**Kick-off: four-wheel-drive robot car kit**

Schools and clubs buy loose motors, sensors and boards from us and ask for a complete car that pupils build and program themselves. We have our own lines and toolroom, so the kit's drives and boards should also sell singly. Plan for 20,000 kits a year. Ex-works cost: 15 dollars at most, without cells.

What it must do, indoors on smooth floors:
- Follow a dark line on a pale floor, and look for obstacles over the half circle ahead.
- Run at 0.3 m/s or more on the level.
- Carry 0.3 kg, also up a 1 in 10 ramp, and turn on the spot with that load.
- Run for an hour on four AA cells (6 V), drawing about 6 W.
- Survive being driven into walls. The ranging sensor must not hit first, whichever way it looks.

Limits:
- Ready to run, it fits a storage bay 300 mm long, 180 mm wide and 200 mm high.
- Mass with cells: 800 g at most.
- Pupils build it in two double lessons with hand tools and without soldering.
- A shorted lead must not burn, and plugging in USB with the cells in must do no harm.
- We change the boards in our kits almost yearly. New mounting holes must not need a new tool.
- Leave provision for powered tilt of the sensor and for wheel-speed sensing as later add-ons.

It must fit:
- The common right-angle hobby gearmotor, as a spare both ways: 18.8 mm thick and 23 mm high, size 130 motor, 5.4 mm shaft with flats 3.7 mm apart, two 3 mm fixing holes 17.5 mm apart and 20.5 mm behind the shaft.
- Programs and plug-on boards of the Uno pattern (68.6 × 53.3 mm).
- Our HC-SR04 ranger (45 × 20 mm) and 9 g servo.
- Leads with 2.54 mm plugs.

The designer's answer:

**What the floor asks of each wheel**

1. *Ramp.* At the limits the car weighs 0.8 + 0.3 = 1.1 kg, or 10.8 N. A 1 in 10 slope takes 1.1 N and rolling, at 5 %, another 0.5 N. On four 66 mm wheels that is 0.4 N × 33 mm = 0.013 N m each.

2. *Steering by the two sides.* A steered axle needs a linkage, and on a 114 mm wheelbase at 30° lock it still turns on a radius of about 200 mm. Running the sides against each other turns the car on the spot with no extra part. The price is tyres that slide sideways. With 57 mm to each axle and 67 mm to each wheel's middle, the drive's share of the friction is 57/√(57² + 67²) = 0.65. At a friction of 0.6, an empty car of 718 g needs 0.6 × 1.76 N × 0.65 × 33 mm = 0.023 N m a wheel, and a loaded one 0.032 if its weight is even on the wheels. The tyre is therefore a hard TPE, 85 Shore A, which slides more readily than a soft one.

**48 to 1 inside a fixed box**

3. *Ratio.* On the cells, behind the driver's voltage drop, a size 130 motor with 48:1 gives 0.020 N m lasting, 0.033 N m stalled and 800°/s, which is 0.46 m/s. The ramp needs at least 48 × 0.013/0.020 = 31:1, and 0.3 m/s allows at most 48 × 0.46/0.3 = 74:1. So 48:1 has room both ways.

4. *Train.* A worm would turn the corner in one stage, but passing about half the power, against about 0.8 for four toothed stages, it leaves 0.0125 N m at the same ratio: too little for the ramp. I take a pinion and crown gear (10:32), then 12:36, 18:30 and 12:36, module 0.5. All centres after the crown are 12 mm, so two axes carry every gear after the pinion: a 2 mm steel pin and the output shaft. Acetal and PA6 alternate along the train, so that no two meshing gears share a plastic; the second gear does run acetal on acetal on the shaft.

5. *Bearings.* The acetal shaft runs directly in the ABS housing. With the load on the cells, the rear axle carries 84/114 of 10 N, so a rear wheel puts 3.7 N on it 28 mm out from the housing's joint. With bearings about 17 mm apart, the outer one takes 7.8 N, up to 12 N in a skidding turn, and up to 3 N more from the output gear's teeth. Over 5.4 × 2.1 mm, 15 N is 1.3 MPa. No bushes are bought, but the wear of the ABS isn't shown: a life test must settle it before release, or the bearing gets a bush.

6. *Wheel seat.* The wheel stops on the shaft's end and the 20-slot disc on a shoulder; each grips by four crush ribs, 0.1 mm tight across the flats. A wheel should go on with about 60 N by hand. The discs are the provision for speed sensing: one slot is 10.4 mm of travel.

**Room for five modules and four drives**

7. *Two decks.* One deck stretched to 300 × 180 mm could hold hub, head, controller, battery holder and driver in a row of about 245 mm between the drives. The controller's USB socket would then face a gearmotor or another module. Two decks leave the upper one clear, with the controller crosswise and its socket to the side. The lower deck carries the drives, the motor driver at the tail and the line probes under the nose, their lamps 8 mm off the floor. The load lies on the cells, on 58 × 63 mm, and a strap through two slots of the upper deck is to keep it there on the ramp and in turns. The loaded car's weight acts about 30 mm ahead of the rear axle, of which the ramp takes about 6.

8. *Deck material.* The decks are 3 mm acrylic, cut by laser. Moulded decks would need a new tool at each change of boards. Each deck has about 245 cm² and weighs 88 g; 5 mm sheet would add about 117 g for the pair and break the 800 g limit. Both decks are the same piece. One of the upper one's unused key slots passes the driver's jumpers.

9. *Hanging the deck on its drives.* Each gearbox stands on the lower deck between two T-plates, whose heads bear under it. Two M3 × 30 bolts go through plate, box and plate. The motors point inwards, with 6 mm between shaft ends, which sets the 114 mm wheelbase.

10. *Deck spacing.* The driver's heat sink ends 3 + 1.6 + 24 = 28.6 mm above the lower deck, so 30 mm brass standoffs clear it by 1.4 mm.

**A head that sweeps but stays behind the bumper**

11. *Pan.* The servo hangs shaft down in a split yoke, and its horn is fixed to the base. The pan axis stands over the front axle. With the ranger level, its cans stay at least 3 mm behind the nose at every pan angle. Beyond about 15° down they would pass the edge, so a pin on the left yoke stops the tilt at 5° down, where about 2 mm are left. Swinging 34 g at about 40 mm up to 500°/s in 0.05 s takes about 0.01 N m, against 0.06 lasting.

12. *Tilt.* A second servo in every kit works against the cost aim. A screw with a 20 N spring clamps the platform to one arm: 0.3 × 20 N × (3.3 + 2.55 mm) = 35 N mm of friction, against about 5 from the weight of platform and ranger. The platform has holes for a second servo's ears, above and below the tilt axis, and the left yoke's pivot is 3 mm long, as one of 6 mm would stand over 2 mm deep in that servo's case. But the friction boss stands where that servo's output would go, so the upgrade needs at least a changed platform.

**Four cells that sag**

13. *Supply.* With about 0.7 Ω in cells, contacts and fuse, four stalled wheels draw 2.5 A and pull 6 V down to 4.2 V. A step-up converter on the shield therefore holds the controller at 7.2 V, so that it does not restart. A diode feeds the servo's rows from the cells, and the parked link keeps them apart from the 5 V that USB also feeds. A resettable fuse holds 2 A and trips at 4 A; a short on fresh cells gives 6/0.7 = 8.6 A. It is soldered to the holder's plus contact, since at the switch it would leave the lead between them open to those 8.6 A.

14. *Driver.* Each bridge of the L298 carries one side's two motors: 1 A stalled, of its 2 A.

15. *Leads.* The motor leads are tied to the lower deck. Probe jumpers rise through the bumper's slots, and the head's wires hang in a loop for the sweep.

**Making**

- Decks: laser from masked sheet. T-plates: from the offcuts.
- Fifteen moulded pieces, mostly ABS, with 0.6° draft on the main walls of gearbox and yoke. At 80,000 drives a year their moulds are where tooling money belongs, and the drive also sells singly.
- Motor strap and tyre: injection-moulded in TPU and TPE, so they run on the same machines.
- Five circuit boards, joined only by plugs and terminals, so that they can sell singly; the four probes stay in one strip.
- Heat sink: extruded, sawn, drilled, tapped and anodised. Tilt spring: coiled.
- Bought: motors, servo, ranger, gear pins, battery holder, switch, fuse, connectors, standoffs, screws, load strap.

**Assembly and service**

1. Factory: gearmotors closed with discs on and leads soldered; boards populated; holder and switch mounted on the upper deck, with fuse and leads soldered.
2. Pupil: T-plates and gearmotors on the lower deck; tie the leads.
3. Driver, probes and standoffs; screw in all the driver's leads.
4. Head: ranger on platform, servo and platform shut in the yoke, horn in the base.
5. Controller, hub, shield and head on the upper deck; thread the load strap through its slots.
6. Feed the wires up, screw the deck down, and connect shield and hub from above.
7. Press on the wheels, put in the cells, close the strap, set the hub's trimmers.

For service, the decks part at the shield's terminal and the plugs on shield and hub, all reached from above.

**Check against the brief**

- Storage bay: met; 255 × 161 mm, about 161 mm high with the wire loop.
- Mass: met, 718 g with the load strap.
- Speed: met by calculation, 0.46 m/s; rolling takes at most 0.0045/0.033 of it, which leaves 0.40 against 0.3.
- Ramp with 0.3 kg: torque met by calculation, 0.013 of 0.020 N m; the load has its place on the cells under a strap, whose hold is to be tested.
- Turning on the spot with load: missed. It needs 0.032 N m with its weight even on the wheels, and stall is 0.033, so a loaded car turns in arcs. Empty, it turns at 0.023, above the lasting torque, so for short turns only. A MOSFET bridge must replace the L298, which keeps about 1.7 V for itself: stalled motors then take about 0.7 A instead of 0.5 and give 0.033 × 0.7/0.5 = 0.046 N m, with more heat and, with the other loads, 4 × 0.7 + 0.5 = 3.3 A through a fuse that holds 2 A and a switch made for 3 A. Fuse and switch must be chosen anew, and heat and fuse tested. The bridge's chip, cooling and board are still to be worked out, and the turn is to be tried with the load on the cells, where the rear wheels carry about three quarters of the weight.
- Half circle ahead: met, 90° each way. Line following: to be tested.
- Surviving walls: to be tested.
- Ranger behind the bumper: met at every pan angle, level and down to the tilt's stop at 5°, where the cans are still about 2 mm behind the nose.
- 6 W: missed with everything running, 1.3 A × 5.1 V = 6.6 W. The new bridge saves at least 1 V × 0.9 A, which leaves about 5.7 W, to be measured, if the program holds the speed at 0.46 m/s. One hour: a miss is likely. The cells' 2.4 Ah holds at a light drain; at 1.3 A alkaline ones give about 1 Ah, or 0.8 h. Besides the new bridge, a switching regulator must replace the controller's linear one, which burns 2.2 V × 0.21 A = 0.5 W. That brings the draw to about 1 A, so the hour is still to be tested.
- Shorted lead: provided for, to be tested. All red leads lie behind the fuse; only the holder's bare contacts and links and 4 mm of the fuse's leg lie ahead of it. A short there is not limited, so an insulating cover must go over both ends of the holder. USB with the cells in: provided for, to be tested. Four stalled wheels draw less than the fuse's trip current, so it does not protect the motors; the new bridge must cut off any that stay stalled.
- New holes without a tool: met.
- Gearmotor, controller, ranger, servo and plug interfaces: met; gearbox, shaft and fixing holes, controller (68.6 × 53.3 mm), ranger (45 × 20 mm) and plugs (2.54 mm) have the brief's sizes, and the yoke takes a servo of 22.6 × 12.2 mm.
- Wheel-speed sensing: met as provision; the discs are there, the forks are not supplied.
- Powered tilt: missed; the ear holes are there and the left yoke's pivot clears the servo, but the friction boss is in its way. The boss must become a separate piece that comes off for the servo, which costs one more mould; its fixing and the servo's depth in the horn are still to be worked out, and all of it to be tried with a servo.
- Build time: to be tested; no soldering is left to the pupils.
- Cost: not costed; parts, purchases and labour must be priced against the 15 dollars before release. Hand tilt, plain bearings, one deck used twice and one drive used four times serve it.

Other weak spots: the motor bolts' heads end only 0.5 mm short of the rims' inboard edges, and the shaft's end play can take half of that. The rims' sockets must become 1 mm shallower, which sets the wheels that much further out. There is no stop button besides the switch.

The model that follows has neither the MOSFET bridge nor the separate boss, nor the other changes called for above. All hold up its release, the boss because every car needs the moulds of platform and left yoke.

design.py (build123d, millimetres) builds the pieces and their assembly, and ends with product, the parts list, where each made piece names the folder of its shop programs. Its other words: bodies: what moves as one, the first standing still; joins: how the copies of a body hold; joints: a tree, each at 0 in the pose drawn; holds_by: the pair that keeps a setting, or hand, or load; stops: copies that meet at the end of a range; couples: gears, screws, belts and cables; rolls: how it runs on the floor; cables: drawn only; order: each copy with the way it comes from, and how far; show: about six seconds of the product at work; along: threaded on before the wire is fixed; beside: lies by the product; in_place: wound, tied or threaded where it sits; yearly: how many are made in a year; spec: the ratings, loads, sizes and flows of such a product; drives: what moves each axis; tools: tool points with their payload. Part 1 of 3:

FILE: design.py
"""Car, assembled. The nose points to -x."""
import math
from functools import cache

from build123d import *


UP = (Align.CENTER, Align.CENTER, Align.MIN)
DOWN = (Align.CENTER, Align.CENTER, Align.MAX)
DRAFT = 0.6  # degrees, on moulded walls

# Decks and T-plates, 3 mm acrylic with the masking paper left on
SHEET = 3
DECK_L, DECK_W, WAIST = 255, 150, 100
BUMPER_X = 93.5  # the bumpers' straight back edges
BUMPER_KNEE = (118.5, 51)  # where the bumper's flat arc meets its end arcs
TAB_L, TAB_R = 33, 1.5
AXLE_X = 57
DECK_HOLE = 3.2
OPENING_X, OPENING_D = 97, 19
CROSS_Y, CROSS_L, CROSS_W, CROSS_ARM = 22.2, 20, 14, 7
LONG_SLOT_X, LONG_SLOT_L, SLOT_W = 115, 67.5, 4
SLANT_SLOT, SLANT_SLOT_L, SLANT_SLOT_ANGLE = (106.8, 50.6), 34, 118
KEY_SLOT, NOTCH_L = (12.3, 3.5), 13  # seats of the T-plates
WINDOW_X, WINDOW_L, WINDOW_Y, WINDOW_PITCH = 92.7, 8, 17.5, 8
REAR_WINDOW_W, NOSE_WINDOW_W = 4.4, 4.8
CABLE_PORT, CABLE_PORT_SIZE = (17.7, 15.6), (8, 5)
TAB_SLOT_Y, TAB_SLOT = 48.7, (14, 5.3)
LOAD_SLOT, LOAD_SLOT_SIZE, LOAD_STRAP_W, LOAD_STRAP_T = (77.5, 36), (13, 3), 12, 1.2  # the strap holds the load on the cells
STANDOFF_HOLE = (98.5, 50.7)
PEG_Y, TIE_HOLE, LEAD_HOLE_X = 11, (36.5, 5), 32.3
HOLES_IN_FOURS = [STANDOFF_HOLE, (123.7, 6.7), (115.5, 47.2), (109.7, 59.5), (AXLE_X, PEG_Y), (AXLE_X, 33), (7, 71)]
HOLES_IN_PAIRS = [(84.4, 5.2), (84.4, 43), (54, 42.3), TIE_HOLE, (0, 57), (-12.5, 46), (-83.3, 45), (-89, 45)]
HOLES_ON_CENTRE = [AXLE_X, LEAD_HOLE_X, 25, 3.5, -3.5, -AXLE_X, -75.5]
T_HEAD, T_STEM, T_STEM_L, T_SLOT_L, T_HOLE = (16, 5), 11.8, 28.3, 4.4, 3.5
STANDOFF_M, STANDOFF_PITCH, STANDOFF_L, STANDOFF_STUD, STANDOFF_AF, STANDOFF_DEPTH = 3, 0.5, 30, 6, 5.5, 6

# Gearmotor: the output is the z axis, +z outboard, the motor lies at -x. Outside sizes are those of the TT type.
BOX_FRONT, BOX_BACK, BOX_W, BOX_T, BOX_R = 11.3, 26.2, 23, 18.8, 5
BOX_WALL = 1.3
BOX_FILLET, BOX_CORNER_R = BOX_WALL / 2, 0.9  # inside: at the foot of walls and bosses, and where two walls meet
BOLT_X, BOLT_PITCH, BOLT_L = -20.5, 17.5, 30
COLLAR_L, COLLAR_D, COLLAR_T = 11, 22.6, 17.4
HOOK_X, HOOK = -32, (2.6, 4, 1.3)
LUG_L, LUG_W, LUG_T, LUG_HOLE = 5, 5, 2.8, 2
CASE_SCREW = (-23.6, 6)
DOWEL, DOWEL_D = (8, 8.2), 1.2  # sets the lid to the case
BOLT_BOSS, DOWEL_BOSS = [(-22.4, 4.1), (-20.2, 5.8), (-17.8, 7.2)], [(6.4, 7.6), (7.4, 6.6)]  # where the corner bosses face the gears
SMALL_SCREW, SMALL_SCREW_L, SMALL_HEAD_SINK = 1.7, 14, (3.4, 1.6)
SHAFT_D, SHAFT_FLATS, SHAFT_OUT, SEAT_L = 5.4, 3.7, 9, 8
SHOULDER_Z = BOX_T / 2 + SHAFT_OUT - SEAT_L
RUNNING_PLAY = 0.2
SOCKET_PLAY, RIB_D, CRUSH = 0.05, 0.8, 0.05  # the sockets clear the shaft and grip by ribs on its flats; a wheel goes on with about 60 N
MOTOR_D, MOTOR_FLATS, MOTOR_CAN, MOTOR_CAP = 20.1, 15.1, 20, 5  # size 130 motor
MOTOR_SHAFT, MOTOR_SHAFT_L, MOTOR_BOSS, MOTOR_TAIL = 2, 9, 6.1, 1.8
KNURL_D, KNURL_L, PINION_BORE = 2.1, 5, 1.9
MOTOR_TAB = (-BOX_BACK - 22.5, 5.6, -9.3)  # tips of the solder tabs, on the inboard side
STRAP_W, STRAP_T, STRAP_STRETCH = 8.4, 0.9, 0.4
STRAP_EYE_X, STRAP_EYE = HOOK_X - 0.3, (HOOK[0] + 0.6, HOOK[1] + 0.4)

# Gear train, 48 to 1: teeth of driver and driven wheel in each stage
MODULE, PRESSURE_ANGLE, SHIFT, BACKLASH = 0.5, 20, 0.3, 0.05
PINION_ADDENDUM, WHEEL_ADDENDUM, DEDENDUM = 0.9, 1.1, 1.3  # in modules; the wheels' long teeth keep the mesh over the bearings' play
STAGES = [(10, 32), (12, 36), (18, 30), (12, 36)]
PIN_X = -MODULE * sum(STAGES[1]) / 2
PIN_D, PIN_L, PIN_Z = 2, 18, -8.3
PINION_X, PINION_L, PINION_SHIFT = -22.6, 4.6, 0.45
CROWN_R, CROWN_Z, CROWN_TOOTH = (7.7, 8.6), (-6, -4.7, -3.4, -2.2), (1.2, 0.33)  # z: hub, back, face, tips; tooth: root, tip
CROWN_SEAT, CROWN_PLAY = 0.03, 0.1  # the mesh presses the crown gear on its seat, where the contact ratio is 1.3
SECOND_Z, THIRD_Z, OUTPUT_Z = (-1.5, 0.8, 5.6), (3.6, 5.1), (5.7, 7.8)  # steps along each cluster
END_PLAY = 0.15
GEAR_ROOM = BOX_T / 2 - BOX_WALL

# Wheel and encoder disc
TYRE_D, WHEEL_W, RIM_D, TYRE_BORE = 66, 26, 52, 50.8  # the beads are stretched onto the rim
TRACK = 134.4
TYRE_WALL, TYRE_SHOULDER, TREAD_DEPTH, TREAD_PITCHES, GROOVE_W, GROOVE_Z, CHEVRON = 2.8, 3.5, 1, 26, 1.3, 6.2, 4
BEAD_RIB = (1.3, 1.2)  # height and width of the ribs behind the tyre's beads
SPOKES, SPOKE_ROOT_R, SPOKE_TIP, FLANGE_R = 5, 11, (25, 2), 20.5
HUB_D, HUB_END = 8.4, -17.5
RIM_FILLET = 0.8  # behind the face, where it meets barrel and hub
DISC_D, DISC_T, DISC_SLOTS, DISC_SLOT_R, DISC_HUB, DISC_Z = 26, 2, 20, (8, 11.7), (9, 3.2), -17.3

AXLE_Z = TYRE_D / 2
LOWER_TOP = AXLE_Z - BOX_W / 2
UPPER_TOP = LOWER_TOP + STANDOFF_L + SHEET
KEY_X, KEY_Y = AXLE_X + BOLT_X, 28  # middle of the inner T-plates
BOX_Y = KEY_Y + SHEET / 2 + BOX_T / 2
NOTCH_Y = BOX_Y + BOX_T / 2
WHEEL_OFFSET = TRACK / 2 - BOX_Y

# Head: the pan axis is z, x looks ahead
BASE, BASE_R, BASE_HOLES, BASE_OFFSET = (37, 33, 3), 3, (31, 27), 5
CUP_D, CUP_WALL, CUP_TOP = 23, 1.2, 10.5
HORN_REACH, HORN_W, HORN_T, HORN_HUB, HORN_SCREW_R = 9.6, 4.4, 1.5, (7, 4), 7
SERVO, SERVO_EARS, SERVO_EAR_T, SERVO_EAR_PITCH = (22.6, 12.2), 32.3, 2.5, 28  # 9 g micro servo
SERVO_ABOVE, SERVO_BELOW, SERVO_COLLAR, SERVO_OFFSET, SPLINE_D, SPLINE_L = 6.8, 15.9, (11.6, 4), 5.3, 4.8, 3.2
SERVO_LEAD_Z = 4 - SERVO_BELOW
HORN_WEB = 1.2
PEG_D, PEG_L, PEG_SCREW_L, PEG_WASHER = 3, 2.6, 5, (5, 2.2, 0.3)  # hollow pegs under the base, in two holes of the deck
EAR_Z = BASE[2] + HORN_WEB + SPLINE_L + SERVO_COLLAR[1] + SERVO_ABOVE
YOKE_Z, YOKE_L, YOKE_BLOCK, YOKE_FLARE = 13.3, 36, (9.5, 9.3, 11), 14.5  # block: half width, side's height, middle's height
ARM_Y, ARM_T, ARM_R, ARM_KNEE_X = 16, 2.2, 4.8, 14
ARM_WINDOW = [(3.4, 17), (18.3, 17), (18.3, 24.4), (14.4, 24.4)]
PIVOT, PIVOT_D, PIVOT_L = (28.6, 28), 4, 3
YOKE_SCREW, YOKE_RIB_X = (15.3, 7.4), 7.5
YOKE_BACK, YOKE_FRONT = SERVO_OFFSET - YOKE_L / 2, SERVO_OFFSET + YOKE_L / 2
TILT_SCREW, TILT_WASHER = (2.9, 16), (7, 3.2, 0.5)
SPRING_D, SPRING_WIRE, SPRING_COILS, SPRING_FREE, SPRING_L = 5, 0.7, 3, 6.8, 4.8  # 20 N, which holds 35 N mm against the platform's 5
STOP_PIN, STOP_PIN_D, HEEL = (-5, -3), 2.4, (-3.5, -5.6)  # from the pivot; they keep the ranger's cans behind the nose
PLATE_X, PLATE_T, PLATE_W, PLATE_R = 8, 2, 36, 8  # the platform, from its pivot
PLATE_TOP, PLATE_SHOULDER, PLATE_TAIL, TAIL_Y = 31, 2.5, -7.5, (-13, 6)
CLIP_Y, CLIP_Z, CLIP_L, CLIP_T, CLIP_H, CLIP_SLOT_W, BARB = 15, 13, 15, 1.5, 12, 3.8, (10, 0.9)  # barb: above the plate, depth
CLIP_DRAFT = 3  # degrees, on the clips' ends, where the mould shuts off
POST_Y, POST_Z, POST_T, POST_HOLE = -2, (19.4, 19.4 - SERVO_EAR_PITCH), 3, (0, 1.6)  # hole: x, diameter
PIVOT_LUG_R, PIVOT_LUG_T, PIVOT_LUG_GAP = 3.7, 2, 0.3
FRICTION_LUG_R, FRICTION_LUG_T = 4.2, 4  # behind the platform's tail
PIVOT_LUG_Y = ARM_Y - PIVOT_LUG_GAP - PIVOT_LUG_T / 2
RANGER, RANGER_Z, CAN_D, CAN_H, CAN_PITCH = (45, 20, 1.6), 14.6, 16, 12, 26  # HC-SR04
CRYSTAL, CRYSTAL_Y = (11, 4.6, 3.5), -7.4
RANGER_HOLES, RANGER_BOSS_D, RANGER_SCREW_L = (41, 16), 4, 6
RANGER_MOUNTS = [(side * RANGER_HOLES[0] / 2, side * RANGER_HOLES[1] / 2) for side in (1, -1)]
PAN_X = -AXLE_X  # the cans stay behind the bumper at every pan angle

# Battery holder for four AA cells, with its screws in the ends of two crosses
HOLDER, HOLDER_WALL, HOLDER_FLOOR, CELL_PITCH = (58, 63, 15.5), 1.5, 2, 15
CELL_D, CELL_L, BAY_D, EYELET_T = 14.3, 50.3, 14.6, 0.5  # IEC 60086 LR6
CELL_Z = HOLDER_FLOOR + CELL_D / 2
CELL_Y = [(k - 1.5) * CELL_PITCH for k in range(4)]
CONTACT_X = HOLDER[0] / 2 - HOLDER_WALL
HOLDER_X = AXLE_X + CROSS_L / 2 - DECK_HOLE / 2
SWITCH_BODY, SWITCH_BUSH, SWITCH_THROW, SWITCH_LUG_Z = (8.2, 5.2, 7), (5, 6), 24, -10
SWITCH_LUG = (0.5, 1.5)
FUSE, FUSE_LEG, FUSE_LEG_L, FUSE_STEP = (9, 8.9, 3), 0.5, 4, 1.6  # step: between its legs, which lie on the two faces of its disc

# Boards. A part's place is x, y and turn of the middle of its pins.
PCB, PITCH, PIN, PIN_HOLE, BOARD_HOLE = 1.6, 2.54, 0.64, 1, 3.2
PIN_OUT, PIN_TAIL, PIN_BACK, SOCKET_H, PLUG_L, GRIP = 6, 3, 1.5, 8.5, 14, 0.03
TERMINAL_PITCH, TERMINAL, TERMINAL_CAGE, TERMINAL_MOUTH_Z, TERMINAL_HOLE = 5, (7.6, 10), (3.6, 4, 4.4), 3.2, 1.3
SPACER, POST_BARB, BOARD_SCREW_L, NUT_H, LARGE_WASHER = (8, 3.2, 3), (3.9, 2.6), 12, 2.4, (9, 3.2, 0.8)  # the boards' mounts
POST_D, POST_FOOT = 5, (9, 1.2)
CONTROLLER, CONTROLLER_STEP = (68.6, 53.3), 66  # the Uno's outline, holes and sockets
CONTROLLER_HOLES = [(13.97, 2.54), (66.04, 7.62), (66.04, 35.56), (15.24, 50.8)]
SOCKETS = {"upper": (10, (30.226, 50.8, 90)), "lower": (8, (54.61, 50.8, 90)), "power": (8, (36.83, 2.54, 90)), "analogue": (6, (57.15, 2.54, 90))}
SHIELD_CORNER = (12, -3.8)
SHIELD_PINS = {"upper": (8, (32.766, 50.8, 90)), "lower": SOCKETS["lower"], "power": (6, (39.37, 2.54, 90)), "analogue": SOCKETS["analogue"]}
DIGITAL_BLOCKS = [(21 + 12.5 * k, 33, 90) for k in range(4)]
ANALOGUE_BLOCK, RANGER_HEADER, LINK_HEADER, SHIELD_TERMINAL = (34.7, 19, 90), (59.5, -1.4, 90), (20, 10.2, 90), (17, 2.2, 270)
DRIVER, DRIVER_HOLES = 43, 36.8
DRIVER_CHIP, CHIP_PINS, CHIP_ROWS, CHIP_TAB_Y, CHIP_TAB_T, CHIP_HOLE_Z = (0, 3, 0), 15, 5.08, 9.6, 1.6, 18.6  # Multiwatt 15, from its front pins
MOTOR_TERMINALS = [(-17.4, -6.6, 270), (17.4, -6.6, 90)]
SUPPLY_TERMINAL, DRIVER_HEADER = (-7.7, -17.3, 0), (8.8, -14.6, 90)
SINK_W, SINK_H, SINK_BACK, SINK_FIN_L, SINK_WING_L, SINK_FIN_T, SINK_FIN_X = 23, 24, 3.4, 7.6, 5, 1.2, (2.6, 6.75, 10.9)
HUB, HUB_HOLE, HUB_PITCH = (42, 38), (2.5, 16.5), 8.9
HUB_INPUTS = [(-17, (1.5 - k) * HUB_PITCH, 180) for k in range(4)]
HUB_OUTPUT = (14, 10.2, 0)
PROBE_X, PROBE_W, PROBE_HEADER = (-9.5, 6.5), 12, (-5, 0, 180)
PROBE_Y = [(1.5 - k) * PROBE_W for k in range(4)]  # the four probes are left in their strip
LAMP_PAD_X, LAMP_Y, LAMP_HOLE, LAMP_D, LAMP_L = 4.9, 3, 0.9, 5, 8.6
LAMP_REACH, LAMP_TOP, LAMP_BEND = 4.2, 1.2, 2.4  # the lamps are bent to face the floor, and lie against the board's edge
JUMPER_D, LEAD_D = 1.2, 1.4
TIE_W, TIE_T = 2.5, 0.8


def pairs(x, y):
    return [(x, y), (x, -y)]


def fours(x, y):
    return pairs(x, y) + pairs(-x, y)


def polar(radius, degrees):
    return radius * math.cos(math.radians(degrees)), radius * math.sin(math.radians(degrees))


def seat(x, y, turn, z=PCB):
    return Location((x, y, z), (0, 0, turn))


def double_d(diameter, flats):
    with BuildSketch() as section:
        Circle(diameter / 2)
        Rectangle(diameter + 1, flats, mode=Mode.INTERSECT)
    return section.sketch


def splines(outside, root, count):
    with BuildSketch() as section:
        Polygon(*[polar((root if k % 2 else outside) / 2, k * 180 / count) for k in range(2 * count)], align=None)
    return section.sketch


def shaft_socket():
    """For the TT shaft, 5.4 by 3.7, with two crush ribs on each flat."""
    with BuildSketch() as section:
        add(double_d(SHAFT_D + SOCKET_PLAY, SHAFT_FLATS + SOCKET_PLAY))
        with GridLocations(SHAFT_D / 2, SHAFT_FLATS + RIB_D - 2 * CRUSH, 2, 2):
            Circle(RIB_D / 2, mode=Mode.SUBTRACT)
    return section.sketch


def socket_mouth(depth):
    """A lead-in at 45 degrees, from z = 0 up."""
    with BuildPart() as mouth:
        extrude(double_d(SHAFT_D + 2 * depth, SHAFT_FLATS + 2 * depth), depth + 2 * CRUSH, taper=45)
    return mouth.part


# Chassis

@cache
def make_deck():
    nose, knee = (DECK_L / 2, 0), BUMPER_KNEE
    with BuildPart() as deck:
        with BuildSketch() as plan:
            with BuildLine():
                bow = ThreePointArc((knee[0], -knee[1]), nose, knee)
                end = TangentArc(knee, (BUMPER_X, DECK_W / 2), tangent=bow % 1)
                mirror(end, Plane.XZ)
                Line((BUMPER_X, DECK_W / 2), (BUMPER_X, -DECK_W / 2))
            make_face()
            mirror(about=Plane.YZ)
            Rectangle(2 * BUMPER_X, WAIST)
            RectangleRounded(TAB_L, DECK_W, TAB_R)
            fillet([v for v in plan.vertices() if abs(abs(v.X) - BUMPER_X) < 0.01 or abs(abs(v.Y) - WAIST / 2) < 0.01], 0.8)
        extrude(amount=SHEET)
        with BuildSketch():
            with Locations(*fours(KEY_X, WAIST / 2)):
                Rectangle(NOTCH_L, WAIST - 2 * NOTCH_Y)
            with Locations(*fours(KEY_X, KEY_Y)):
                Rectangle(*KEY_SLOT)
            with Locations(*fours(AXLE_X, CROSS_Y)):  # room for the encoder discs and their forks
                Rectangle(CROSS_L, CROSS_ARM)
                Rectangle(CROSS_ARM, CROSS_W)
            with Locations((OPENING_X, 0), (-OPENING_X, 0)):
                Circle(OPENING_D / 2)
            with Locations((LONG_SLOT_X, 0), (-LONG_SLOT_X, 0)):
                SlotOverall(LONG_SLOT_L, SLOT_W, rotation=90)
            for x, y in fours(*SLANT_SLOT):
                with Locations((x, y)):
                    SlotOverall(SLANT_SLOT_L, SLOT_W, rotation=math.copysign(SLANT_SLOT_ANGLE, x * y))
            for x, count, width in ((WINDOW_X, 4, REAR_WINDOW_W), (-WINDOW_X, 3, NOSE_WINDOW_W)):
                with Locations(*[p for k in range(count) for p in pairs(x, WINDOW_Y + k * WINDOW_PITCH)]):
                    Rectangle(WINDOW_L, width)
            with Locations(*pairs(*CABLE_PORT)):
                Rectangle(*CABLE_PORT_SIZE)
            with Locations(*pairs(0, TAB_SLOT_Y)):
                Rectangle(*TAB_SLOT)
            with Locations(*pairs(*LOAD_SLOT)):
                Rectangle(*LOAD_SLOT_SIZE)
            with Locations(*[p for h in HOLES_IN_FOURS for p in fours(*h)], *[p for h in HOLES_IN_PAIRS for p in pairs(*h)], *[(x, 0) for x in HOLES_ON_CENTRE]):
                Circle(DECK_HOLE / 2)
        extrude(amount=SHEET, mode=Mode.SUBTRACT)
    return deck.part


@cache
def make_t_plate():
    """The head's shoulder, which bears under the deck, lies on y = 0."""
    middle = SHEET + BOX_W / 2
    with BuildPart() as plate:
        with BuildSketch() as plan:
            Rectangle(*T_HEAD, align=(Align.CENTER, Align.MAX))
            Rectangle(T_STEM, T_STEM_L, align=(Align.CENTER, Align.MIN))
            levels = plan.vertices().group_by(Axis.Y)
            fillet(levels[0] + levels[-1], 1.5)
            with Locations((0, middle - BOLT_PITCH / 2)):
                SlotOverall(T_SLOT_L, DECK_HOLE, rotation=90, mode=Mode.SUBTRACT)  # takes up the error in the holes' pitch
            with Locations((0, middle + BOLT_PITCH / 2)):
                Circle(T_HOLE / 2, mode=Mode.SUBTRACT)
        extrude(amount=SHEET)
    return plate.part


# Gearmotor

def gear_outline(teeth, shift, turn=0):
    """Involute teeth, one centred on x; turn is in pitches."""
    angle, pitch_r = math.radians(PRESSURE_ANGLE), MODULE * teeth / 2
    addendum = PINION_ADDENDUM if shift > 0 else WHEEL_ADDENDUM
    base, tip, root = pitch_r * math.cos(angle), pitch_r + MODULE * (addendum + shift), pitch_r - MODULE * (DEDENDUM - min(shift, SHIFT))
    thickness = MODULE * (math.pi / 2 + 2 * shift * math.tan(angle)) - BACKLASH

    def half_tooth(r):
        roll = math.acos(min(1, base / r))
        return math.degrees(thickness / (2 * pitch_r) + math.tan(angle) - angle - math.tan(roll) + roll)

    radii = (root, (root + tip) / 2, tip)
    with BuildSketch() as outline:
        with BuildLine():
            for k in range(teeth):
                centre = (k + turn) * 360 / teeth
                rise, fall = ([polar(r, centre + side * half_tooth(r)) for r in radii] for side in (-1, 1))
                ThreePointArc(*rise)
                Line(rise[-1], fall[-1])
                ThreePointArc(*fall[::-1])
                Line(fall[0], polar(root, centre + 360 / teeth - half_tooth(root)))
        make_face()
    return outline.sketch


def raised(sketch, z):
    return Pos(0, 0, z) * sketch


def journal(z):
    """The output shaft's radius, which grows by its draft from each shoulder to the gear."""
    return SHAFT_D / 2 + math.tan(math.radians(DRAFT)) * (SHOULDER_Z + (z if z <= OUTPUT_Z[0] else -z))


@cache
def make_pinion():
    with BuildPart() as pinion:
        extrude(gear_outline(STAGES[0][0], PINION_SHIFT), PINION_L)
        Hole(PINION_BORE / 2)
    return pinion.part


@cache
def make_crown_gear():
    hub, back, face, tips = CROWN_Z
    root, tip = CROWN_TOOTH
    with BuildPart() as tooth:
        with BuildSketch(Plane.YZ.offset(CROWN_R[0])):
            Polygon((-root / 2, face), (root / 2, face), (tip / 2, tips), (-tip / 2, tips), align=None)
        extrude(amount=CROWN_R[1] - CROWN_R[0] - 0.1)
    with BuildPart() as gear:
        with Locations((0, 0, back)):
            Cylinder(CROWN_R[1], face - back, align=UP)
            Cylinder(2.2, back - hub, align=DOWN)
        with PolarLocations(0, STAGES[0][1]):
            add(tooth.part)
        extrude(raised(gear_outline(STAGES[1][0], SHIFT), face), SECOND_Z[1] + 0.4 - face)
        Cone(2.2, 2.1, THIRD_Z[0] - END_PLAY, align=UP)  # carries the third gear
        Hole((PIN_D + CROWN_PLAY) / 2)
    return gear.part


@cache
def make_second_gear():
    """Runs free on the output shaft."""
    low, step, top = SECOND_Z
    with BuildPart() as gear:
        extrude(raised(gear_outline(STAGES[1][1], -SHIFT, 0.5), low), step - low)
        extrude(raised(gear_outline(STAGES[2][0], SHIFT, 0.5), step), top - step)
        with Locations((0, 0, low)):
            Cone(journal(low) + RUNNING_PLAY / 2, journal(top) + RUNNING_PLAY / 2, top - low, align=UP, mode=Mode.SUBTRACT)
    return gear.part


@cache
def make_third_gear():
    low, step = THIRD_Z
    with BuildPart() as gear:
        extrude(raised(gear_outline(STAGES[2][1], -SHIFT), low), step - low)
        extrude(raised(gear_outline(STAGES[3][0], SHIFT), step), GEAR_ROOM - END_PLAY - step)
        Hole((PIN_D + RUNNING_PLAY) / 2)
    return gear.part


@cache
def make_output_gear():
    low, top = OUTPUT_Z
    half = BOX_T / 2 + SHAFT_OUT
    with BuildPart() as output:
        with BuildSketch(Plane.XZ) as section:
            Polygon((0, -half), (SHAFT_D / 2, -half), *[(journal(z), z) for z in (-SHOULDER_Z, low, top, SHOULDER_Z)], (SHAFT_D / 2, half), (0, half), align=None)
            chamfer([v for v in section.vertices() if v.X > 1 and abs(v.Y) > half - 1], 0.3)
        revolve(axis=Axis.Z)
        for shoulder, align in ((SHOULDER_Z, UP), (DISC_Z + DISC_HUB[1], DOWN)):
            with Locations((0, 0, shoulder)), GridLocations(0, SHAFT_FLATS + 2, 1, 2):
                Box(SHAFT_D, 2, SEAT_L, align=align, mode=Mode.SUBTRACT)
        extrude(raised(gear_outline(STAGES[3][1], -SHIFT, 0.5), low), top - low)
        with Locations((0, 0, top)):
            Cylinder(4, GEAR_ROOM - END_PLAY - top, align=UP)  # thrust face
        for way in (Plane.XY, Plane.YX):
            with Locations(way.offset(half)):
                Cone(0.8, 0.95, 14, align=DOWN, mode=Mode.SUBTRACT)  # cored from both ends
    return output.part


def box_outline(inset):
    with BuildSketch() as plan:
        with Locations(((BOX_FRONT - BOX_BACK) / 2, 0)):
            Rectangle(BOX_FRONT + BOX_BACK - 2 * inset, BOX_W - 2 * inset)
        fillet(plan.vertices().group_by(Axis.X)[-1], BOX_R - inset)
    return plan.sketch


def half_barrel(diameter, flats, start, length, draft_from):
    """Half of a flat-sided barrel along -x, above z = 0, with draft on its ends."""
    with BuildPart() as barrel:
        extrude(Plane.YZ.offset(start + 1) * double_d(diameter, flats), -length - 2)
        with BuildSketch(Plane.XY.offset(draft_from)):
            with Locations((start - length / 2, 0)):
                Rectangle(length, diameter + 2)
        extrude(amount=flats, taper=DRAFT, mode=Mode.INTERSECT)
    return barrel.part


def motor_cradle():
    """Its rounded corners clear those of the can."""
    with BuildPart() as cradle:
        add(half_barrel(MOTOR_D + 0.2, MOTOR_FLATS + 0.2, -BOX_BACK, COLLAR_L + 1, 0))
        fillet(cradle.edges().filter_by(Axis.X).group_by(Axis.Z)[-1], BOX_CORNER_R)
        fillet(cradle.faces().sort_by(Axis.X)[-1].edges().sort_by(Axis.Z)[1:], BOX_FILLET)
    return cradle.part


def gearbox_half():
    """What case and lid share. The joint face lies on z = 0."""
    back, front, side = BOX_WALL - BOX_BACK, BOX_FRONT - BOX_WALL, BOX_W / 2 - BOX_WALL
    wall = [(back, BOLT_BOSS[0][1]), *BOLT_BOSS, (BOLT_BOSS[-1][0], side), (DOWEL_BOSS[0][0], side), *DOWEL_BOSS, (front, DOWEL_BOSS[-1][1])]
    with BuildPart() as room:
        with BuildSketch() as plan:
            Polygon(*[(x, -y) for x, y in wall], *wall[::-1], align=None)
            fillet(plan.vertices(), BOX_CORNER_R)
        extrude(amount=GEAR_ROOM)
        draft(room.faces().filter_by(Axis.Z, reverse=True), Plane.XY, DRAFT)
        fillet(room.faces().sort_by(Axis.Z)[-1].edges(), BOX_FILLET)
    with BuildPart() as half:
        extrude(box_outline(0), BOX_T / 2, taper=DRAFT)
        fillet(half.faces().sort_by(Axis.Z)[-1].edges(), 0.4)
        add(half_barrel(COLLAR_D, COLLAR_T, 0.5 - BOX_BACK, COLLAR_L + 0.5, 0))
        with Locations((HOOK_X, 0, COLLAR_T / 2)):
            Box(*HOOK, align=UP)
        with Locations((BOX_FRONT + LUG_L / 2 - 0.5, 0)):
            Box(LUG_L + 1, LUG_W, LUG_T / 2, align=UP)
        with Locations((BOX_FRONT + LUG_L / 2, 0)):
            Hole(LUG_HOLE / 2)
        add([room.part, motor_cradle()], mode=Mode.SUBTRACT)
        with Locations((-BOX_BACK, 0)):
            Cylinder((MOTOR_BOSS + 0.1) / 2, 4, rotation=(0, 90, 0), mode=Mode.SUBTRACT)  # centres the motor's boss
        with Locations(*pairs(BOLT_X, BOLT_PITCH / 2)):
            Cone(DECK_HOLE / 2 + 0.05, DECK_HOLE / 2 - 0.05, BOX_T / 2, align=UP, mode=Mode.SUBTRACT)
    return half.part


@cache
def make_gearbox_case():
    """The inboard half; it is fitted upside down."""
    with BuildPart() as case:
        add(gearbox_half())
        with Locations((PIN_X, 0, GEAR_ROOM)):
            Cylinder(2.2, GEAR_ROOM + CROWN_Z[0] - CROWN_SEAT, align=DOWN)
        with Locations((0, 0, GEAR_ROOM)):
            Cone(4.3, 4.4, GEAR_ROOM + SECOND_Z[0] - END_PLAY, align=DOWN)  # bearing, and thrust face of the second gear
        fillet(case.faces().filter_by(Plane.XY).sort_by_distance((PIN_X / 2, 0, GEAR_ROOM))[0].inner_wires().edges(), BOX_FILLET)
        with BuildSketch():
            with Locations((-5, 0)):
                Rectangle(7, 10)
        extrude(amount=0.6 - CROWN_Z[1], taper=DRAFT, mode=Mode.SUBTRACT)  # cut back for the crown gear
        Cone(journal(0) + RUNNING_PLAY / 2, journal(-BOX_T / 2) + RUNNING_PLAY / 2, BOX_T / 2, align=UP, mode=Mode.SUBTRACT)
        Cone(journal(0) + 0.3, journal(0) + 0.2, 1.2 - CROWN_Z[1], align=UP, mode=Mode.SUBTRACT)
        with Locations((PIN_X, 0)):
            Cylinder(PIN_D / 2 + 0.02, 0.1 - PIN_Z, align=UP, mode=Mode.SUBTRACT)
        with Locations(*pairs(*CASE_SCREW)):
            Cylinder(0.4 * SMALL_SCREW, 7.4, align=UP, mode=Mode.SUBTRACT)
        with Locations(*pairs(*DOWEL)):
            Cone(DOWEL_D / 2 - 0.15, DOWEL_D / 2, 1.6, align=DOWN)
    return case.part


@cache
def make_gearbox_lid():
    with BuildPart() as lid:
        add(gearbox_half())
        with Locations((0, 0, BOX_T / 2)):
            Cylinder(3.8, 0.8, align=UP)  # lengthens the wheel's bearing
        with Locations((PIN_X, 0, BOX_T / 2)):
            Cylinder(2, 2, align=UP)  # peg, which houses the pin's end
        Hole(journal(BOX_T / 2) + RUNNING_PLAY / 2)
        with Locations((PIN_X, 0)):
            Cylinder(PIN_D / 2 + 0.02, PIN_Z + PIN_L + 0.3, align=UP, mode=Mode.SUBTRACT)
        with Locations(*[(x, y, BOX_T / 2) for x, y in pairs(*CASE_SCREW)]):
            CounterBoreHole(SMALL_SCREW / 2 + 0.15, SMALL_HEAD_SINK[0] / 2, SMALL_HEAD_SINK[1])
        with Locations(*pairs(*DOWEL)):
            Cylinder(DOWEL_D / 2 + 0.05, 2, align=UP, mode=Mode.SUBTRACT)
    return lid.part


@cache
def make_strap():
    """Shorter than its seat, so that it pulls the motor against the gearbox."""
    tail, front = STRAP_STRETCH - BOX_BACK - MOTOR_CAN - MOTOR_CAP - MOTOR_TAIL, HOOK_X + 4
    inner = [(front, COLLAR_T / 2), (-BOX_BACK - COLLAR_L - 1, COLLAR_T / 2), (tail + MOTOR_TAIL - STRAP_STRETCH, MOTOR_FLATS / 2 + 0.1), (tail, 5.2)]
    outer = [(x - back * STRAP_T, z + up * STRAP_T) for (x, z), (back, up) in zip(inner, [(0, 1), (0, 1), (0.5, 1), (1, 0.35)])]
    with BuildPart() as strap:
        with BuildSketch(Plane.XZ) as side:
            Polygon(*outer, *[(x, -z) for x, z in outer[::-1] + inner], *inner[::-1], align=None)
            fillet([v for v in side.vertices() if v.X < tail + MOTOR_TAIL + 1], 1.5)
        extrude(amount=STRAP_W / 2, both=True)
        fillet(strap.edges().filter_by(Axis.Z).group_by(Axis.X)[-1], 2)
        with Locations((STRAP_EYE_X, 0)):
            Box(*STRAP_EYE, 2 * BOX_T, mode=Mode.SUBTRACT)
        with Locations((tail, 0)):
            Cylinder(MOTOR_SHAFT, 4, rotation=(0, 90, 0), mode=Mode.SUBTRACT)
    return strap.part


@cache
def make_motor_can():
    """Steel can with its two magnets. The front face lies on z = 0, the shaft points to +z."""
    with BuildPart() as can:
        extrude(double_d(MOTOR_D, MOTOR_FLATS), -MOTOR_CAN)
        fillet(can.faces().sort_by(Axis.Z)[-1].edges(), 0.8)
        Cylinder(MOTOR_BOSS / 2, 1.6, align=UP)
        extrude(raised(double_d(MOTOR_D - 1.2, MOTOR_FLATS - 1.2), -0.6), -MOTOR_CAN, mode=Mode.SUBTRACT)
        with BuildSketch(Plane.XY.offset(-3)):
            Circle(MOTOR_D / 2 - 0.3)
            Rectangle(MOTOR_D, 11, mode=Mode.INTERSECT)
            Circle(6.8, mode=Mode.SUBTRACT)
        extrude(amount=-12)
        Hole(MOTOR_SHAFT / 2 + 0.02)
    return can.part


@cache
def make_motor_cap():
    with BuildPart() as cap:
        extrude(raised(double_d(MOTOR_D - 0.4, MOTOR_FLATS - 0.4), -MOTOR_CAN), -MOTOR_CAP)
        fillet(cap.faces().sort_by(Axis.Z)[0].edges(), 1)
        with Locations((0, 0, -MOTOR_CAN - MOTOR_CAP)):
            Cylinder(4.6, MOTOR_TAIL, align=DOWN)
        extrude(raised(double_d(MOTOR_D - 4, MOTOR_FLATS - 4), -MOTOR_CAN), 1.5 - MOTOR_CAP, mode=Mode.SUBTRACT)
        Hole(MOTOR_SHAFT / 2 + 0.02)
        with Locations(*[(x, MOTOR_TAB[2] + 2.5, MOTOR_TAB[0] + BOX_BACK) for x in (MOTOR_TAB[1], -MOTOR_TAB[1])]):
            Box(0.4, 5, 2)  # the brass solder tabs, in one piece with the cap
    return cap.part


@cache
def make_motor_rotor():
    length = MOTOR_SHAFT_L + MOTOR_CAN + MOTOR_CAP + MOTOR_TAIL + 1
    with BuildPart() as rotor:
        with BuildSketch(Plane.XY.offset(-4.5)):  # three poles
            Circle(6.4)
            with PolarLocations(6, 3):
                Rectangle(6, 1.6, mode=Mode.SUBTRACT)
        extrude(amount=-9)
        with Locations((0, 0, -9)):
            Cylinder(2.8, 14)  # windings' ends
        with Locations((0, 0, -16)):
            Cylinder(1.8, 7.3, align=DOWN)  # commutator
        with Locations((0, 0, -0.8)):
            Cylinder(1.8, 2, align=DOWN)
        with Locations((0, 0, MOTOR_SHAFT_L - KNURL_L)):
            Cylinder(MOTOR_SHAFT / 2, length - KNURL_L, align=DOWN)
        extrude(raised(splines(KNURL_D, PINION_BORE, 12), MOTOR_SHAFT_L), -KNURL_L)
    return rotor.part


# Wheel

def spoke_gaps(radius):
    """The five openings between the spokes, out to a radius."""
    step = 360 / SPOKES
    reach, turn = math.hypot(*SPOKE_TIP), math.degrees(math.atan2(SPOKE_TIP[1], SPOKE_TIP[0]))
    with BuildSketch() as star:
        Polygon(*[polar(r, k * step + a) for k in range(SPOKES) for r, a in ((reach, -turn), (reach, turn), (SPOKE_ROOT_R, step / 2))], align=None)
        fillet([v for v in star.vertices() if math.hypot(v.X, v.Y) < FLANGE_R], 3.5)
    with BuildSketch() as gaps:
        Circle(radius)
        add(star.sketch, mode=Mode.SUBTRACT)
    return gaps.sketch


@cache
def make_rim():
    r, z = RIM_D / 2, WHEEL_W / 2
    bead, rib_r = z - TYRE_WALL, RIM_D / 2 + BEAD_RIB[0]
    shaft_end = BOX_T / 2 + SHAFT_OUT - WHEEL_OFFSET
    face = [(0, z), (5, z), (5.1, z - 2.2), (8.2, z - 2.2), (9.4, z - 0.4), (11.5, z - 0.4), (r - 1.9, z - 2.4), (r - 1.7, z)]
    barrel = [(r, z), (r, bead), (rib_r, bead), (rib_r, bead - BEAD_RIB[1]), (r, bead - BEAD_RIB[1])]
    barrel_root, hub_root = (r - 1.7, z - 4.8), (HUB_D / 2 + 0.3, z - 4)
    back = [(r - 1.4, -z), barrel_root, (FLANGE_R, z - 4.8), (11, z - 2.6), (9.2, z - 4), hub_root, (HUB_D / 2, HUB_END), (0, HUB_END)]
    with BuildPart() as rim:
        with BuildSketch(Plane.XZ) as section:
            Polygon(*face, *barrel, *[(a, -b) for a, b in barrel[::-1]], *back, align=None)
            fillet([v for v in section.vertices() if 0 < v.X < 12 and v.Y > z - 1], 1)
            fillet([v for v in section.vertices() if v.X > 12 and v.Y > z - 0.1], 0.5)
            fillet([section.vertices().sort_by_distance(corner)[0] for corner in (barrel_root, hub_root)], RIM_FILLET)
        revolve(axis=Axis.Z)
        with BuildSketch(Plane.XY.offset(z - 2.5)):  # a rib behind each spoke
            with PolarLocations((r + 3) / 2, SPOKES):
                Rectangle(r - 5, 1.2)
        extrude(amount=-5.5, taper=DRAFT)
        extrude(spoke_gaps(FLANGE_R), z, mode=Mode.SUBTRACT)
        extrude(raised(spoke_gaps(r - 2), z - 3.3), 4, mode=Mode.SUBTRACT)
        extrude(raised(shaft_socket(), HUB_END), shaft_end - HUB_END, mode=Mode.SUBTRACT)
        with Locations((0, 0, shaft_end)):
            Cone(1.75, 1.5, z - 2 - shaft_end, align=UP, mode=Mode.SUBTRACT)
        with Locations((0, 0, HUB_END)):
            add(socket_mouth(0.4), mode=Mode.SUBTRACT)
    return rim.part


@cache
def make_tyre():
    r, z, floor = TYRE_D / 2, WHEEL_W / 2, TYRE_D / 2 - TREAD_DEPTH
    with BuildPart() as tread:  # one pitch of grooves on one side
        with BuildSketch(Plane.XZ):
            Polygon((floor, GROOVE_Z), (r + 1, GROOVE_Z), (r + 1, z + 1), (r - 2.8, z + 1), (r - 2.6, z - 1), (floor - 0.1, z - 3.2), align=None)
        extrude(amount=1, both=True)
        with BuildSketch(Plane.YZ.offset(floor)):
            Polygon((-CHEVRON / 2 - 1, 0.1), (-CHEVRON / 2 + 1, 0.1), (CHEVRON / 2 + 1, GROOVE_Z - 0.1), (CHEVRON / 2 - 1, GROOVE_Z - 0.1), align=None)
        extrude(amount=2)
    with BuildPart() as tyre:
        with BuildSketch(Plane.XZ) as section:
            Polygon((TYRE_BORE / 2, -z), (r, -z), (r, z), (TYRE_BORE / 2, z), align=None)
            fillet(section.vertices().group_by(Axis.X)[-1], TYRE_SHOULDER)
            chamfer(section.vertices().group_by(Axis.X)[0], 1)
            with Locations((r - TYRE_WALL, 0)):
                RectangleRounded(10, WHEEL_W - 2 * TYRE_WALL, 1.5, align=(Align.MAX, Align.CENTER), mode=Mode.SUBTRACT)
            with Locations((r, 0), (r, GROOVE_Z), (r, -GROOVE_Z)):
                Rectangle(2 * TREAD_DEPTH + 0.2, GROOVE_W, mode=Mode.SUBTRACT)
        revolve(axis=Axis.Z)
        with PolarLocations(0, TREAD_PITCHES):
            add(tread.part, mode=Mode.SUBTRACT)
        with PolarLocations(0, TREAD_PITCHES, 180 / TREAD_PITCHES):
            add(tread.part.mirror(Plane.XY), mode=Mode.SUBTRACT)
    return tyre.part


@cache
def make_disc():
    quarter = 90 / DISC_SLOTS
    with BuildPart() as disc:
        with BuildSketch():
            Circle(DISC_D / 2)
            with PolarLocations(0, DISC_SLOTS):
                Polygon(*[polar(DISC_SLOT_R[k], a) for k, a in ((0, -quarter), (1, -quarter), (1, quarter), (0, quarter))], align=None, mode=Mode.SUBTRACT)
        extrude(amount=DISC_T)
        Cylinder(DISC_HUB[0] / 2, DISC_HUB[1], align=UP)
        extrude(shaft_socket(), DISC_HUB[1], mode=Mode.SUBTRACT)
        with Locations(Location((0, 0, DISC_HUB[1]), (180, 0, 0))):
            add(socket_mouth(0.3), mode=Mode.SUBTRACT)
    return disc.part


# Head

def cross_outline(grow=0):
    with BuildSketch() as plan:
        for turn in (0, 90):
            RectangleRounded(2 * (HORN_REACH + grow), HORN_W + 2 * grow, 1.5 + grow, rotation=turn)
        Circle(HORN_HUB[0] / 2 + grow)
    return plan.sketch


def arm_horn_outline(grow=0, reach=14):
    with BuildSketch() as plan:
        with BuildLine():
            CenterArc((0, 0), HORN_HUB[0] / 2 + grow, -96, 192)
            CenterArc((-reach, 0), HORN_HUB[0] / 2 - reach * math.sin(math.radians(6)) + grow, 96, 168)
            for side in (1, -1):
                x, y = polar(HORN_HUB[0] / 2 - reach * math.sin(math.radians(6)) + grow, side * 96)
                Line(polar(HORN_HUB[0] / 2 + grow, side * 96), (x - reach, y))
        make_face()
    return plan.sketch


@cache
def make_head_base():
    with BuildPart() as base:
        with BuildSketch():
            with Locations((-BASE_OFFSET, 0)):
                RectangleRounded(*BASE[:2], BASE_R)
        extrude(amount=BASE[2], taper=DRAFT)
        fillet(base.faces().sort_by(Axis.Z)[-1].edges(), 0.4)
        with Locations((0, 0, BASE[2])):
            Cone(CUP_D / 2, CUP_D / 2 - 0.1, CUP_TOP - BASE[2], align=UP)
            Cone(CUP_D / 2 - CUP_WALL - 0.1, CUP_D / 2 - CUP_WALL, CUP_TOP - BASE[2], align=UP, mode=Mode.SUBTRACT)
        with BuildSketch(Plane.XY.offset(BASE[2])):  # the ribs that key the horn
            add(cross_outline(1.3))
            add(cross_outline(0.1), mode=Mode.SUBTRACT)
        extrude(amount=HORN_T)
        Hole(2.6)
        with Locations(Plane.YX), PolarLocations(HORN_SCREW_R, 4):
            CounterBoreHole(SMALL_SCREW / 2 + 0.15, SMALL_HEAD_SINK[0] / 2, SMALL_HEAD_SINK[1], BASE[2])
        with Locations((-BASE_OFFSET, 0, BASE[2])), GridLocations(*BASE_HOLES, 2, 2):
            CounterBoreHole(1.15, 2.1, 1)
        with Locations(*pairs(0, PEG_Y)):
            Cone(PEG_D / 2 - 0.05, PEG_D / 2, PEG_L, align=DOWN)
        chamfer(base.edges().group_by(Axis.Z)[0], 0.3)
        with Locations(*[(x, y, -PEG_L) for x, y in pairs(0, PEG_Y)]):
            Cone(0.43 * SMALL_SCREW, 0.38 * SMALL_SCREW, PEG_SCREW_L, align=UP, mode=Mode.SUBTRACT)
    return base.part


def yoke_blank():
    """The right half of the yoke, without what makes it right or left. Its joint face lies on y = 0."""
    wide, side, middle = YOKE_BLOCK
    outer, (px, pz) = ARM_Y + ARM_T, PIVOT
    section = [(0, -1), (-wide, -1), (-wide, side), (-outer, YOKE_FLARE), (-outer, 40), (-ARM_Y, 40), (-ARM_Y, YOKE_FLARE + 1.8), (2 - wide, middle + 0.5), (0, middle)]
    with BuildPart() as yoke:
        with BuildSketch(Plane.XZ) as outline:
            with BuildLine():
                Polyline((px, pz + ARM_R), (ARM_KNEE_X, pz + ARM_R), (YOKE_BACK, YOKE_FLARE), (YOKE_BACK, 0), (YOKE_FRONT, 0), (YOKE_FRONT, pz - ARM_R), (px, pz - ARM_R))
                ThreePointArc((px, pz - ARM_R), (px + ARM_R, pz), (px, pz + ARM_R))
            make_face()
            fillet([v for v in outline.vertices() if v.X < px - 1], 2)
        extrude(amount=outer + 1, taper=DRAFT)
        with BuildSketch(Plane.YZ):
            Polygon(*section, align=None)
        extrude(amount=YOKE_L, both=True, mode=Mode.INTERSECT)
        for x in (-YOKE_RIB_X, YOKE_RIB_X):
            with BuildSketch(Plane.YZ.offset(SERVO_OFFSET + x)):
                Polygon((0.5 - wide, side - 4.5), (0.5 - wide, side + 2), (-wide - 3, side + 2.2), align=None)
            extrude(amount=0.5, both=True)
        with BuildSketch(Plane.XZ.offset(outer)) as window:
            Polygon(*ARM_WINDOW, align=None)
            fillet(window.vertices(), 0.5)
        extrude(amount=-ARM_T, taper=DRAFT, mode=Mode.SUBTRACT)
        with BuildSketch(Plane.XZ):  # room for the servo's case and ears
            with Locations((SERVO_OFFSET, middle / 2)):
                Rectangle(SERVO[0] + 0.4, middle + 4)
            with Locations((SERVO_OFFSET, EAR_Z - YOKE_Z - SERVO_EAR_T / 2)):
                Rectangle(SERVO_EARS + 0.6, SERVO_EAR_T + 0.2)
        extrude(amount=SERVO[1] / 2, taper=DRAFT, mode=Mode.SUBTRACT)
    return yoke.part


YOKE_SCREWS = [(SERVO_OFFSET + side * YOKE_SCREW[0], YOKE_SCREW[1]) for side in (1, -1)]


@cache
def make_right_yoke():
    with BuildPart() as yoke:
        add(yoke_blank())
        with BuildSketch(Plane.XZ.offset(ARM_Y + ARM_T)):  # rim round the horn
            with Locations(PIVOT):
                add(arm_horn_outline(1.1))
        extrude(amount=1.2, taper=DRAFT)
        with BuildSketch(Plane.XZ.offset(ARM_Y + ARM_T + 1.2)):
            with Locations(PIVOT):
                add(arm_horn_outline(0.2))
        extrude(amount=-1.2, taper=DRAFT, mode=Mode.SUBTRACT)
        with Locations(Plane.XZ.offset(ARM_Y)), Locations(PIVOT):
            Cone(HORN_HUB[0] / 2 + 0.07, HORN_HUB[0] / 2 + 0.1, ARM_T, align=UP, mode=Mode.SUBTRACT)
            with Locations((-6.5, 0), (-10.5, 0)):
                Cylinder(0.7, ARM_T, align=UP, mode=Mode.SUBTRACT)
        with Locations(Plane.XZ), Locations(*YOKE_SCREWS):
            Cone(0.43 * SMALL_SCREW, 0.38 * SMALL_SCREW, 7.4, align=UP, mode=Mode.SUBTRACT)
    return yoke.part


@cache
def make_left_yoke():
    blank = mirror(yoke_blank(), Plane.XZ)
    with BuildPart() as yoke:
        add(blank)
        with Locations(Plane.XZ.offset(-ARM_Y)), Locations(PIVOT):  # the platform's pivot
            Cone(PIVOT_D / 2, PIVOT_D / 2 - 0.1, PIVOT_L, align=UP)
            with Locations((0, 0, PIVOT_L)):
                Cone(0.76, 0.84, PIVOT_L + 0.6, align=DOWN, mode=Mode.SUBTRACT)  # cored
            with Locations(STOP_PIN):
                Cylinder(STOP_PIN_D / 2, PIVOT_LUG_GAP + PIVOT_LUG_T, align=UP)
        chamfer(yoke.edges().filter_by(lambda e: abs(e.center().Y - ARM_Y + PIVOT_L) < 0.01 and e.geom_type == GeomType.CIRCLE and e.radius > 1.5), 0.4)
        with Locations(*[Location((x, YOKE_BLOCK[0], z), (-90, 0, 0)) for x, z in YOKE_SCREWS]):
            Cone(SMALL_SCREW / 2 + 0.2, SMALL_SCREW / 2 + 0.1, YOKE_BLOCK[0], align=DOWN, mode=Mode.SUBTRACT)
            Hole(SMALL_HEAD_SINK[0] / 2, SMALL_HEAD_SINK[1])
    return yoke.part


def platform_ear(y, thickness, z, radius, x, foot, heel=None):
    """An ear behind the plate, round at x, z and spreading to the foot's two heights, with draft on its cheeks."""
    with BuildPart() as ear:
        with BuildSketch(Plane.XZ.offset(-y)):
            with BuildLine():
                Polyline((x, z - radius), (PLATE_X, foot[0]), (PLATE_X, foot[1]), (x, z + radius))
                ThreePointArc((x, z + radius), (x - radius, z), (x, z - radius))
            make_face()
            if heel:
                Polygon((heel[0], z), heel, (PLATE_X, foot[0]), align=None)
        extrude(amount=thickness, both=True)
        with BuildSketch(Plane.YZ.offset(PLATE_X)):
            with Locations((y, z)):
                Rectangle(thickness, 20)
        extrude(amount=-14, taper=DRAFT, mode=Mode.INTERSECT)
    return ear.part

@cache
def make_platform():
    front, friction_y = PLATE_X + PLATE_T, TAIL_Y[0] + FRICTION_LUG_T / 2
    with BuildPart() as clips:
        with BuildSketch(Plane.XY.offset(CLIP_Z)):
            Polygon(*[(front + x, CLIP_Y + y) for x, y in [(0, 0), (BARB[0], -0.1), (BARB[0], -BARB[1]), (BARB[0] + 0.6, -BARB[1]), (CLIP_H, 0.4), (CLIP_H, CLIP_T - 0.2), (0, CLIP_T)]], align=None)
            mirror(about=Plane.XZ)
        extrude(amount=CLIP_L, both=True)
        with BuildSketch(Plane.YZ.offset(front)):
            with Locations((0, CLIP_Z)):
                Rectangle(PLATE_W, CLIP_L)
        extrude(amount=CLIP_H, taper=CLIP_DRAFT, mode=Mode.INTERSECT)
    with BuildPart() as platform:
        with BuildSketch(Plane.YZ.offset(PLATE_X)) as plate:
            with Locations((0, PLATE_SHOULDER)):
                Rectangle(PLATE_W, PLATE_TOP - PLATE_SHOULDER, align=(Align.CENTER, Align.MIN))
            fillet(plate.vertices().group_by(Axis.Y)[-1], PLATE_R)
            for y0, y1, low in ((*TAIL_Y, PLATE_TAIL), (TAIL_Y[1], ARM_Y - 6, PLATE_TAIL + 3), (ARM_Y - 6, ARM_Y, -1), (ARM_Y - 3, ARM_Y, PLATE_TAIL + 1),
                                (POST_Y - POST_T / 2, POST_Y + POST_T / 2, POST_Z[1] - 2.2)):
                Polygon((y0, low), (y1, low), (y1, PLATE_SHOULDER), (y0, PLATE_SHOULDER), align=None)
            with Locations((CLIP_Y - CLIP_SLOT_W / 2, CLIP_Z), (CLIP_SLOT_W / 2 - CLIP_Y, CLIP_Z)):
                Rectangle(CLIP_SLOT_W, CLIP_L + 1, mode=Mode.SUBTRACT)  # the clips' barbs are moulded through these
        extrude(amount=PLATE_T)
        add(clips.part)
        with Locations((front + 1.25, 0, PLATE_TOP - 1.5), (front + 1.25, POST_Y, PLATE_TAIL + 5)):
            Box(2.5, 12, 1.4)  # ledges above and below the clips
        with Locations(Plane.YZ.offset(PLATE_X)), Locations((0, RANGER_Z)):  # bosses for the ranger's screws, level with the clips' tips
            for (y, z), turn in zip(RANGER_MOUNTS, (180, 0)):
                with Locations(seat(y, z, turn, 0)):
                    Cone(RANGER_BOSS_D / 2 + 0.15, RANGER_BOSS_D / 2, PLATE_T + CLIP_H, align=UP)
                    Box(abs(y) - CLIP_Y - 0.7, RANGER_BOSS_D - 1, PLATE_T + 1, align=(Align.MIN, Align.CENTER, Align.MIN))
                    Cone(0.95, 0.8, PLATE_T + CLIP_H - RANGER_SCREW_L - 1.5, align=UP, mode=Mode.SUBTRACT)
                    with Locations((0, 0, PLATE_T + CLIP_H)):
                        Cone(0.38 * SMALL_SCREW, 0.43 * SMALL_SCREW, RANGER_SCREW_L - 0.5, align=DOWN, mode=Mode.SUBTRACT)
        add(platform_ear(PIVOT_LUG_Y, PIVOT_LUG_T, 0, PIVOT_LUG_R, 0, (PLATE_TAIL + 1, PIVOT_LUG_R + 0.2), HEEL))
        add(platform_ear(friction_y, FRICTION_LUG_T, 0, FRICTION_LUG_R + 0.3, 0, (PLATE_TAIL + 1.5, FRICTION_LUG_R + 0.8)))
        with Locations(Plane.XZ.offset(ARM_Y)):  # its boss bears on the right arm and its horn
            Cone(FRICTION_LUG_R + 0.1, FRICTION_LUG_R, ARM_Y + friction_y, align=DOWN)
            Cone(0.38 * TILT_SCREW[0], 0.41 * TILT_SCREW[0], ARM_Y + friction_y + FRICTION_LUG_T, align=DOWN, mode=Mode.SUBTRACT)
        add(platform_ear(POST_Y, POST_T, POST_Z[0], 2, POST_HOLE[0], (POST_Z[0] - 3.5, POST_Z[0] + 3)))
        add(platform_ear(POST_Y, POST_T, POST_Z[1], 2, POST_HOLE[0], (POST_Z[1] - 2.2, POST_Z[1] + 3.5)))
        with Locations((0, PIVOT_LUG_Y, 0)):
            Cylinder(PIVOT_D / 2 + 0.1, 2 * PIVOT_LUG_T, rotation=(90, 0, 0), mode=Mode.SUBTRACT)
        with Locations(*[(POST_HOLE[0], POST_Y, z) for z in POST_Z]):  # for the ears of a tilt servo
            Cylinder(POST_HOLE[1] / 2, 2 * POST_T, rotation=(90, 0, 0), mode=Mode.SUBTRACT)
    return platform.part


@cache
def make_tilt_spring():
    with BuildPart() as spring:
        Cylinder(SPRING_D / 2, SPRING_L, align=UP)
        Hole(SPRING_D / 2 - SPRING_WIRE)
    return spring.part


@cache
def make_servo_case():
    """The ears' underside lies on z = 0, the output is the z axis."""
    with BuildPart() as case:
        with BuildSketch(Plane.XY.offset(-SERVO_BELOW)):
            with Locations((-SERVO_OFFSET, 0)):
                RectangleRounded(*SERVO, 0.8)
        extrude(amount=SERVO_BELOW + SERVO_ABOVE)
        with BuildSketch(Plane.XY.offset(-0.9), Plane.XY.offset(SERVO_LEAD_Z + 1)):  # seams of the three shells
            with Locations((-SERVO_OFFSET, 0)):
                Rectangle(SERVO[0] + 1, SERVO[1] + 1)
                RectangleRounded(SERVO[0] - 0.4, SERVO[1] - 0.4, 0.6, mode=Mode.SUBTRACT)
        extrude(amount=0.2, mode=Mode.SUBTRACT)
        with BuildSketch():
            with Locations((-SERVO_OFFSET, 0)):
                RectangleRounded(SERVO_EARS, SERVO[1], 0.8)
                with PolarLocations(SERVO_EAR_PITCH / 2, 2):
                    Circle(1, mode=Mode.SUBTRACT)
                    Rectangle(3, 1, align=(Align.MIN, Align.CENTER), mode=Mode.SUBTRACT)
        extrude(amount=SERVO_EAR_T)
        with BuildSketch(Plane.XY.offset(SERVO_ABOVE)):
            Circle(SERVO_COLLAR[0] / 2)
            with Locations((-6.2, 0)):
                Circle(2.8)
        extrude(amount=SERVO_COLLAR[1])
        with Locations((0, 0, SERVO_ABOVE + SERVO_COLLAR[1])):
            Hole(SPLINE_D / 2 + 0.05, 5)
        with Locations((-SERVO_OFFSET, 0, -SERVO_BELOW)), GridLocations(SERVO[0] - 4, SERVO[1] - 4, 2, 2):
            Cylinder(1.2, 0.8, align=UP, mode=Mode.SUBTRACT)  # seats of the case screws
        with Locations((SERVO[0] / 2 - SERVO_OFFSET, 0, SERVO_LEAD_Z)):
            Box(3, 4.2, 1.6, mode=Mode.SUBTRACT)  # where the lead comes out
    return case.part


def spline_outline():
    return splines(SPLINE_D, SPLINE_D - 0.4, 20)


@cache
def make_servo_output():
    collar = SERVO_ABOVE + SERVO_COLLAR[1]
    with BuildPart() as output:
        with Locations((0, 0, collar)):
            Cylinder(SPLINE_D / 2, 5, align=DOWN)
        extrude(raised(spline_outline(), collar), SPLINE_L)
        with Locations((0, 0, collar + SPLINE_L)):
            Hole(0.8, 6)
    return output.part


def horn(outline, holes, bore=2.2):
    """A servo horn with its flat face on z = 0 and its hub above."""
    with BuildPart() as part:
        extrude(outline, HORN_T)
        Cylinder(HORN_HUB[0] / 2, HORN_HUB[1] - 0.3, align=UP)
        extrude(raised(spline_outline(), HORN_WEB), HORN_HUB[1], mode=Mode.SUBTRACT)
        Hole(bore / 2)
        with Locations(*holes):
            Hole(0.4 * SMALL_SCREW)
    return part.part


@cache
def make_cross_horn():
    return horn(cross_outline(), [polar(HORN_SCREW_R, 90 * k) for k in range(4)])  # long arms trimmed to fit the cup


@cache
def make_single_horn():
    return horn(arm_horn_outline(), [(-6.5 - 2 * k, 0) for k in range(5)], 3)  # drilled out for the tilt screw


@cache
def make_double_horn():
    with BuildSketch() as plan:
        add(arm_horn_outline())
        mirror(about=Plane.YZ)
    return horn(plan.sketch, [(side * (6.5 + 2 * k), 0) for k in range(5) for side in (1, -1)])


@cache
def make_ranger_board():
    """Its back lies on z = 0, its pins point to +y."""
    with BuildPart() as board:
        with BuildSketch():
            RectangleRounded(*RANGER[:2], 0.8)
            with GridLocations(*RANGER_HOLES, 2, 2):
                Circle(0.9, mode=Mode.SUBTRACT)
        extrude(amount=RANGER[2])
        with Locations((-9.5, -1), (0, -3), (9.5, -1)):
            Box(4, 8.6, 1.5, align=DOWN)  # chips
        with Locations((0, RANGER[1] / 2 - PITCH / 2)):
            Box(4 * PITCH, PITCH, PITCH, align=DOWN)
    return board.part


@cache
def make_ranger_metal():
    # The two cans, the crystal and the four pins as one piece
    with BuildPart() as metal:
        with Locations((0, 0, RANGER[2])), GridLocations(CAN_PITCH, 0, 2, 1):
            Cylinder(CAN_D / 2, CAN_H, align=UP)
        fillet(metal.edges().group_by(Axis.Z)[-1], 0.8)
        with Locations((0, 0, RANGER[2] + CAN_H)), GridLocations(CAN_PITCH, 0, 2, 1):
            Hole(CAN_D / 2 - 1.6, 1.6)
        with BuildSketch(Plane.XY.offset(RANGER[2])):
            with Locations((0, CRYSTAL_Y)):
                SlotOverall(*CRYSTAL[:2])
        extrude(amount=CRYSTAL[2])
        with Locations((0, RANGER[1] / 2 + PIN_OUT / 2, -PITCH / 2)), GridLocations(PITCH, 0, 4, 1):
            Box(PIN, PIN_OUT, PIN)
    return metal.part


@cache
def make_ranger_mesh():
    with BuildPart() as mesh:
        with Locations((0, 0, RANGER[2] + CAN_H - 1.6)), GridLocations(CAN_PITCH, 0, 2, 1):
            Cylinder(CAN_D / 2 - 1.6, 0.4, align=UP)
            Cone(3.5, 1, 1.2, align=UP)
    return mesh.part
